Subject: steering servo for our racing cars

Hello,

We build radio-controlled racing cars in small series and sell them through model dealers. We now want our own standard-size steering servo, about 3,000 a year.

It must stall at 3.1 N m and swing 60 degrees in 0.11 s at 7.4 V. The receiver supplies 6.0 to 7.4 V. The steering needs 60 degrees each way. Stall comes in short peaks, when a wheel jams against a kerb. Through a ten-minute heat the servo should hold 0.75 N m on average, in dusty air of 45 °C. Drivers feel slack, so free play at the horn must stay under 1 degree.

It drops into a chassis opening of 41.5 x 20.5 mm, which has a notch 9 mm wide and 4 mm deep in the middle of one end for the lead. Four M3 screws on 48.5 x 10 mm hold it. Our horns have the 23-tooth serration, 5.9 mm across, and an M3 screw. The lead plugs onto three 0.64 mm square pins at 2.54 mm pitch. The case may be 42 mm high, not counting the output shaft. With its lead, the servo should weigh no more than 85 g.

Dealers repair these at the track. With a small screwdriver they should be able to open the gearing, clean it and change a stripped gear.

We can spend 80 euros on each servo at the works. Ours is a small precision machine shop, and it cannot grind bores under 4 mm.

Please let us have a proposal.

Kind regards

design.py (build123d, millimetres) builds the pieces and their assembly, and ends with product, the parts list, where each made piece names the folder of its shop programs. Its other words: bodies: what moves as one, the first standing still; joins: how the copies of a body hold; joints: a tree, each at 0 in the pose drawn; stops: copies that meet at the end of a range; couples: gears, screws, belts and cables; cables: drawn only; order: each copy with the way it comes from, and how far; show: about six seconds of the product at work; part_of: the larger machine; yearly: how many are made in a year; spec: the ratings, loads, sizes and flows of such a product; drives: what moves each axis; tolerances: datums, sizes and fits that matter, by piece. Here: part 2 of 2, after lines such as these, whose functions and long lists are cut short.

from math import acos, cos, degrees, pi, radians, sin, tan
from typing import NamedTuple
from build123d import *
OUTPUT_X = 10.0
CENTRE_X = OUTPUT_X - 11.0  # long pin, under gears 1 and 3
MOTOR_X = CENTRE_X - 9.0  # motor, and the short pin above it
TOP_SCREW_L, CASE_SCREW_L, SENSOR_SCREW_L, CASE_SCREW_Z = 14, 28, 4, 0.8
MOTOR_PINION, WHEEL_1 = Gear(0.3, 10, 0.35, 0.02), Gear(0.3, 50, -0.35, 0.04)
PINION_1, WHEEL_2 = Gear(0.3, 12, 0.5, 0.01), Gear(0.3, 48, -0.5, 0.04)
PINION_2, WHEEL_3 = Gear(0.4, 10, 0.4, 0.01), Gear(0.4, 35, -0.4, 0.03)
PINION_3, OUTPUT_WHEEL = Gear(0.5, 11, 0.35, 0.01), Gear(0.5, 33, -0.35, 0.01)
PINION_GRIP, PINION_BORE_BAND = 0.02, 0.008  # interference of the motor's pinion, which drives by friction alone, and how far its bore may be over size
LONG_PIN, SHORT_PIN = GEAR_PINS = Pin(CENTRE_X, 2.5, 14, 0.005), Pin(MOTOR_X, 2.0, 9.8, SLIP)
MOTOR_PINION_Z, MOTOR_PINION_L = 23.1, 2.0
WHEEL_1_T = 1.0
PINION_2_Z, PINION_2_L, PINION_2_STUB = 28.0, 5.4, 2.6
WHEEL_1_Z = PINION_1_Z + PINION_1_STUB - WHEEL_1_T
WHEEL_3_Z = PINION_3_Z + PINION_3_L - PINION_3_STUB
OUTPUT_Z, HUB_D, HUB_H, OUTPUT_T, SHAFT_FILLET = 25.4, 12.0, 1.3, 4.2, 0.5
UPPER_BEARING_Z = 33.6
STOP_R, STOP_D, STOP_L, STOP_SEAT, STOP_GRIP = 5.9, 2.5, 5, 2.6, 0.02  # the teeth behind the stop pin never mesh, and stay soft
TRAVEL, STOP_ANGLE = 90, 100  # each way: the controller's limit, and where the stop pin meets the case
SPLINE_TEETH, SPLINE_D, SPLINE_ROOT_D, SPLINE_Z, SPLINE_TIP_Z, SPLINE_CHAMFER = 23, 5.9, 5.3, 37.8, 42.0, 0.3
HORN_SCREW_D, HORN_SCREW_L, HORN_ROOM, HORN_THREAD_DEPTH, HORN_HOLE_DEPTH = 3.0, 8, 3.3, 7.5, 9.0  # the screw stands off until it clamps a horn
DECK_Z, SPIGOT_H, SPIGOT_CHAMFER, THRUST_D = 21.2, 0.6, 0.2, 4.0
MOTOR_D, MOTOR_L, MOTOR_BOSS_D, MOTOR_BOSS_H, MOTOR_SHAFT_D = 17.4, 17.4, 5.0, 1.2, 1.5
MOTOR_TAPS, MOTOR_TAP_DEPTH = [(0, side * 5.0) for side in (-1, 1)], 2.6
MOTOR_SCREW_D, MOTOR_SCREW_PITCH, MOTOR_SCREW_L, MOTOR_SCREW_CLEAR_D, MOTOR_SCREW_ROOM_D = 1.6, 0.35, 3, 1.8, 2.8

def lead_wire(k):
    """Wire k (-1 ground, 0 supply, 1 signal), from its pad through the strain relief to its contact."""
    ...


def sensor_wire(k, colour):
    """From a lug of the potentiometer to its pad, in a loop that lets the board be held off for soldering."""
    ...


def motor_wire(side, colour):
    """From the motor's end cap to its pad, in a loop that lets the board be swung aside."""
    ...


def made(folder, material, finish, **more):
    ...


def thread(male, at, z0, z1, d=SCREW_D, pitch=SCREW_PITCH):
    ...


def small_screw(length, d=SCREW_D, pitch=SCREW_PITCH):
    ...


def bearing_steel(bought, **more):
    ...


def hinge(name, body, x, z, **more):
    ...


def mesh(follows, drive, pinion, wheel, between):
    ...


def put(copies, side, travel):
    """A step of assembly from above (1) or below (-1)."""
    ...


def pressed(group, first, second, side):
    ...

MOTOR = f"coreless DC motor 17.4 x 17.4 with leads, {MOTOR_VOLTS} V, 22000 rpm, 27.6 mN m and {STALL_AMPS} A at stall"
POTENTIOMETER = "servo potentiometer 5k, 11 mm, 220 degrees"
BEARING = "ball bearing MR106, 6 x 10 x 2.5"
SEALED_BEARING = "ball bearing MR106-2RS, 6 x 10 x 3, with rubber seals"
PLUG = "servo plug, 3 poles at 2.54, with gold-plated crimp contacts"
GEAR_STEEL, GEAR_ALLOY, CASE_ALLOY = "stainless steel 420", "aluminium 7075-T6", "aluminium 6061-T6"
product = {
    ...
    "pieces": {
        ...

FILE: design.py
        "Middle case": made("middle_case", CASE_ALLOY, "#4f4a3f anodised aluminium"),
        "Bottom cover": made("bottom_cover", "PA6-GF30", "black plastic"),
        "Label": made("label", "PC", "#26272a plastic"),
        "Output gear": made("output_gear", GEAR_STEEL, "#3d3228 steel",  # from bar quenched and tempered to QT800
                            threads=[thread(False, (0, 0), SPLINE_TIP_Z - OUTPUT_Z, SPLINE_TIP_Z - OUTPUT_Z - HORN_THREAD_DEPTH, HORN_SCREW_D, 0.5)]),
        "Third wheel": made("wheel_3", GEAR_STEEL, "stainless steel"),
        "Third pinion": made("pinion_3", GEAR_STEEL, "stainless steel"),
        "Second wheel": made("wheel_2", GEAR_STEEL, "stainless steel"),
        "Second pinion": made("pinion_2", GEAR_STEEL, "stainless steel"),
        "First wheel": made("wheel_1", GEAR_ALLOY, "aluminium"),
        "First pinion": made("pinion_1", GEAR_STEEL, "stainless steel"),
        "Motor pinion": made("motor_pinion", "brass C360", "brass"),
        "Coupler": made("coupler", "acetal (POM)", "black plastic"),
        "Board": made("board", "FR4", "green plastic"),
        "Insulator": made("insulator", "foam", "black foam"),
        "Strain relief": made("strain_relief", "rubber NBR", "black rubber"),
        "Motor": {"bought": MOTOR, "material": "steel", "finish": "zinc steel", "grams": 16.5,
                  "threads": [thread(False, at, MOTOR_L, MOTOR_L - MOTOR_TAP_DEPTH, MOTOR_SCREW_D, MOTOR_SCREW_PITCH) for at in MOTOR_TAPS]},
        "Motor rotor": {"bought": MOTOR, "material": "copper", "finish": "copper", "grams": 2.3},
        "Potentiometer": {"bought": POTENTIOMETER, "material": "PBT-GF30", "finish": "black plastic", "grams": 1.0},
        "Potentiometer shaft": {"bought": POTENTIOMETER, "material": "brass", "finish": "brass", "grams": 0.2},
        "Bearing inner ring": bearing_steel(BEARING, grams=0.25),
        "Bearing outer ring": bearing_steel(BEARING, grams=0.3),
        "Sealed bearing inner ring": bearing_steel(SEALED_BEARING, grams=0.3),
        "Sealed bearing outer ring": bearing_steel(SEALED_BEARING, grams=0.35),
        "Long gear pin": bearing_steel(f"needle roller {LONG_PIN.d:g}x{LONG_PIN.length}, hardened and ground"),
        "Short gear pin": bearing_steel(f"needle roller DIN 5402 {SHORT_PIN.d:g}x{SHORT_PIN.length}, hardened and ground"),
        "Stop pin": bearing_steel(f"dowel pin {STOP_D}x{STOP_L}, hardened and ground"),
        "Case screw": small_screw(CASE_SCREW_L),
        "Top screw": small_screw(TOP_SCREW_L),
        "Sensor screw": small_screw(SENSOR_SCREW_L),
        "Motor screw": small_screw(MOTOR_SCREW_L, MOTOR_SCREW_D, MOTOR_SCREW_PITCH),
        "Horn screw": {"bought": f"cross-recessed pan head screw M3x{HORN_SCREW_L}, ISO 7045", "material": "bolt steel 23MnB4",
                       "finish": "blackened steel", "threads": [thread(True, (0, 0), 0, -HORN_SCREW_L, HORN_SCREW_D, 0.5)]},
        "Plug": {"bought": PLUG, "material": "PA6", "finish": "black plastic", "grams": 0.2},
        "Plug contact": {"bought": PLUG, "material": "phosphor bronze", "finish": "brass", "grams": 0.08},
    },
    "bodies": {
        "case": ["Middle case-1"],
        "output": ["Output gear-1", "Stop pin-1", "Horn screw-1", "Bearing outer ring-1", "Sealed bearing inner ring-1", "Coupler-1", "Potentiometer shaft-1"],
        "gear 3": ["Third pinion-1", "Third wheel-1"],
        "gear 2": ["Second pinion-1", "Second wheel-1"],
        "gear 1": ["First pinion-1", "First wheel-1"],
        "rotor": ["Motor rotor-1", "Motor pinion-1"],
    },
    "joins": [
        ["First wheel-1", "First pinion-1", "press"], ["Second wheel-1", "Second pinion-1", "press"], ["Third wheel-1", "Third pinion-1", "press"],
        ["Motor pinion-1", "Motor rotor-1", "press"], ["Stop pin-1", "Output gear-1", "press"], ["Coupler-1", "Potentiometer shaft-1", "press"],
        ["Short gear pin-1", "Middle case-1", "press"],
        ["Bearing outer ring-1", "Output gear-1", "press"], ["Sealed bearing outer ring-1", "Top case-1", "press"],
        ["Label-1", "Top case-1", "glue"], ["Insulator-1", "Motor-1", "glue"],
    ],
    "joints": [
        hinge("output", "output", OUTPUT_X, UPPER_BEARING_Z, range=[-TRAVEL, TRAVEL]),
        hinge("gear 3", "gear 3", CENTRE_X, WHEEL_3_Z),
        hinge("gear 2", "gear 2", MOTOR_X, PINION_2_Z + PINION_2_STUB),
        hinge("gear 1", "gear 1", CENTRE_X, WHEEL_1_Z + WHEEL_1_T),
        hinge("rotor", "rotor", MOTOR_X, DECK_Z),
    ],
    "stops": [{"joint": "output", "at": end, "between": ["Stop pin-1", "Top case-1"]} for end in (-STOP_ANGLE, STOP_ANGLE)],
    "couples": [
        mesh("gear 3", "output", PINION_3, OUTPUT_WHEEL, ["Third pinion-1", "Output gear-1"]),
        mesh("gear 2", "gear 3", PINION_2, WHEEL_3, ["Second pinion-1", "Third wheel-1"]),
        mesh("gear 1", "gear 2", PINION_1, WHEEL_2, ["First pinion-1", "Second wheel-1"]),
        mesh("rotor", "gear 1", MOTOR_PINION, WHEEL_1, ["Motor pinion-1", "First wheel-1"]),
    ],
    # At stall, lead and bridge would leave the motor 6.9 of 7.4 V: 8.8 A and 26.4 mN m, x 210 x 64% (gears at a friction of 0.17) = 3.5 N m.
    # Fresh grease (0.10, 76%) needs 6.5 A for 3.1 N m; the current limit is set there at calibration. 22000 rpm / 210 = 628 degrees a second.
    "drives": [{"joint": "output", "by": ["Motor-1", "Motor rotor-1"], "rated": 0.75, "peak": 3.1, "speed": 628, "brake": False}],
    # Rails: 6.0 to 7.4 V, 7 A peak, from the receiver by the lead's middle wire to J1, clamped by D1; 3.3 V, 10 mA, from regulator U2.
    # Motor: bridge Q1 to Q4 with gate drivers U3 and U4, by two 24 AWG leads to M1. U1 reads its current at shunt R1 through amplifier U5, and the supply at R2.
    # Potentiometer: 3.3 V, ground and converter input of U1, by three wires to J2.
    # Command: the lead's signal wire to U1, high from 2.0 V. There is no brake or stop button; switching off the receiver removes the drive.
    # Position loop, dead time, travel limit, current limit (on reversing too) and stall cut-back are in the program of U1, which is not given here
    "cables": [*(lead_wire(k) for k in (-1, 0, 1)), *(sensor_wire(k, colour) for k, colour in enumerate(("black", "white", "red"))),
               motor_wire(-1, "black"), motor_wire(1, "red")],
    "order": [
        {"put": ["Middle case-1"]},
        {"group": "sensor", "steps": [{"put": ["Potentiometer-1", "Potentiometer shaft-1"]}, put(["Coupler-1"], 1, 6)]},
        put(["@sensor"], -1, 30),
        put(["Sensor screw-1"], -1, 24),
        pressed("gear 1", "First pinion-1", "First wheel-1", -1),  # each gear's bore is lapped to its pin once the wheel is on
        {"put": ["@gear 1"], "path": [[0, -14, 0], [0, 0, 10]]},
        put(["Long gear pin-1", "Short gear pin-1"], 1, 12),  # to the floors of their seats, the short one pressed; the case stays upright until the top case holds the long one
        {"group": "motor", "steps": [{"put": ["Motor-1", "Motor rotor-1"]}, put(["Motor pinion-1"], 1, 5)]},
        put(["@motor"], -1, 24),  # with heat paste on its can
        put(["Motor screw-1", "Motor screw-2"], 1, 16),
        {"group": "output gear", "steps": [{"put": ["Output gear-1"]}, put(["Stop pin-1"], 1, 8),
                                           put(["Bearing inner ring-1", "Bearing outer ring-1"], -1, 6)]},  # pressed by the outer ring
        put(["@output gear"], 1, 12),
        pressed("gear 2", "Second pinion-1", "Second wheel-1", -1),
        put(["@gear 2"], 1, 18),
        pressed("gear 3", "Third pinion-1", "Third wheel-1", 1),
        put(["@gear 3"], 1, 18),  # then teeth and pins get 0.1 g of synthetic grease with PTFE, NLGI 1
        {"group": "top", "steps": [{"put": ["Top case-1"]}, put(["Sealed bearing inner ring-1", "Sealed bearing outer ring-1"], -1, 16)]},
        put(["@top"], 1, 20),
        put(["Top screw-1", "Top screw-2"], 1, 24),
        # The strain relief is threaded and bonded onto the lead, which is soldered to the board and has its plug on before this
        put(["Insulator-1", "Strain relief-1"], -1, 8),
        put(["Board-1"], -1, 12),  # the leads of motor and sensor are soldered while it stands on edge beside the bay
        put(["Bottom cover-1"], -1, 8),
        put([f"Case screw-{k}" for k in (1, 2, 3, 4)], -1, 32),
        put(["Label-1", "Horn screw-1"], 1, 8),
        {"put": ["Plug-1", "Plug contact-1", "Plug contact-2", "Plug contact-3"], "from": [0, 0, 1], "travel": 10},
    ],
    "show": [{"move": {"output": angle}, "seconds": seconds} for angle, seconds in ((60, 0.8), (-60, 1.2), (20, 0.7), (-20, 0.5), (85, 1.0), (-85, 1.3), (0, 0.7))],
    "tolerances": {"Motor pinion": {"features": [{"at": [0, 0, MOTOR_PINION_L / 2], "size": [0, PINION_BORE_BAND], "ra": 0.8}]}},
    "part_of": "radio-controlled car",
    "spec": {
        "grams": 70.5, "volts": 7.4,
        "loads": [{"joint": "output", "newton_metres": 3.1}],
        "mates": [["Output gear-1", "M3"]],
    },
}
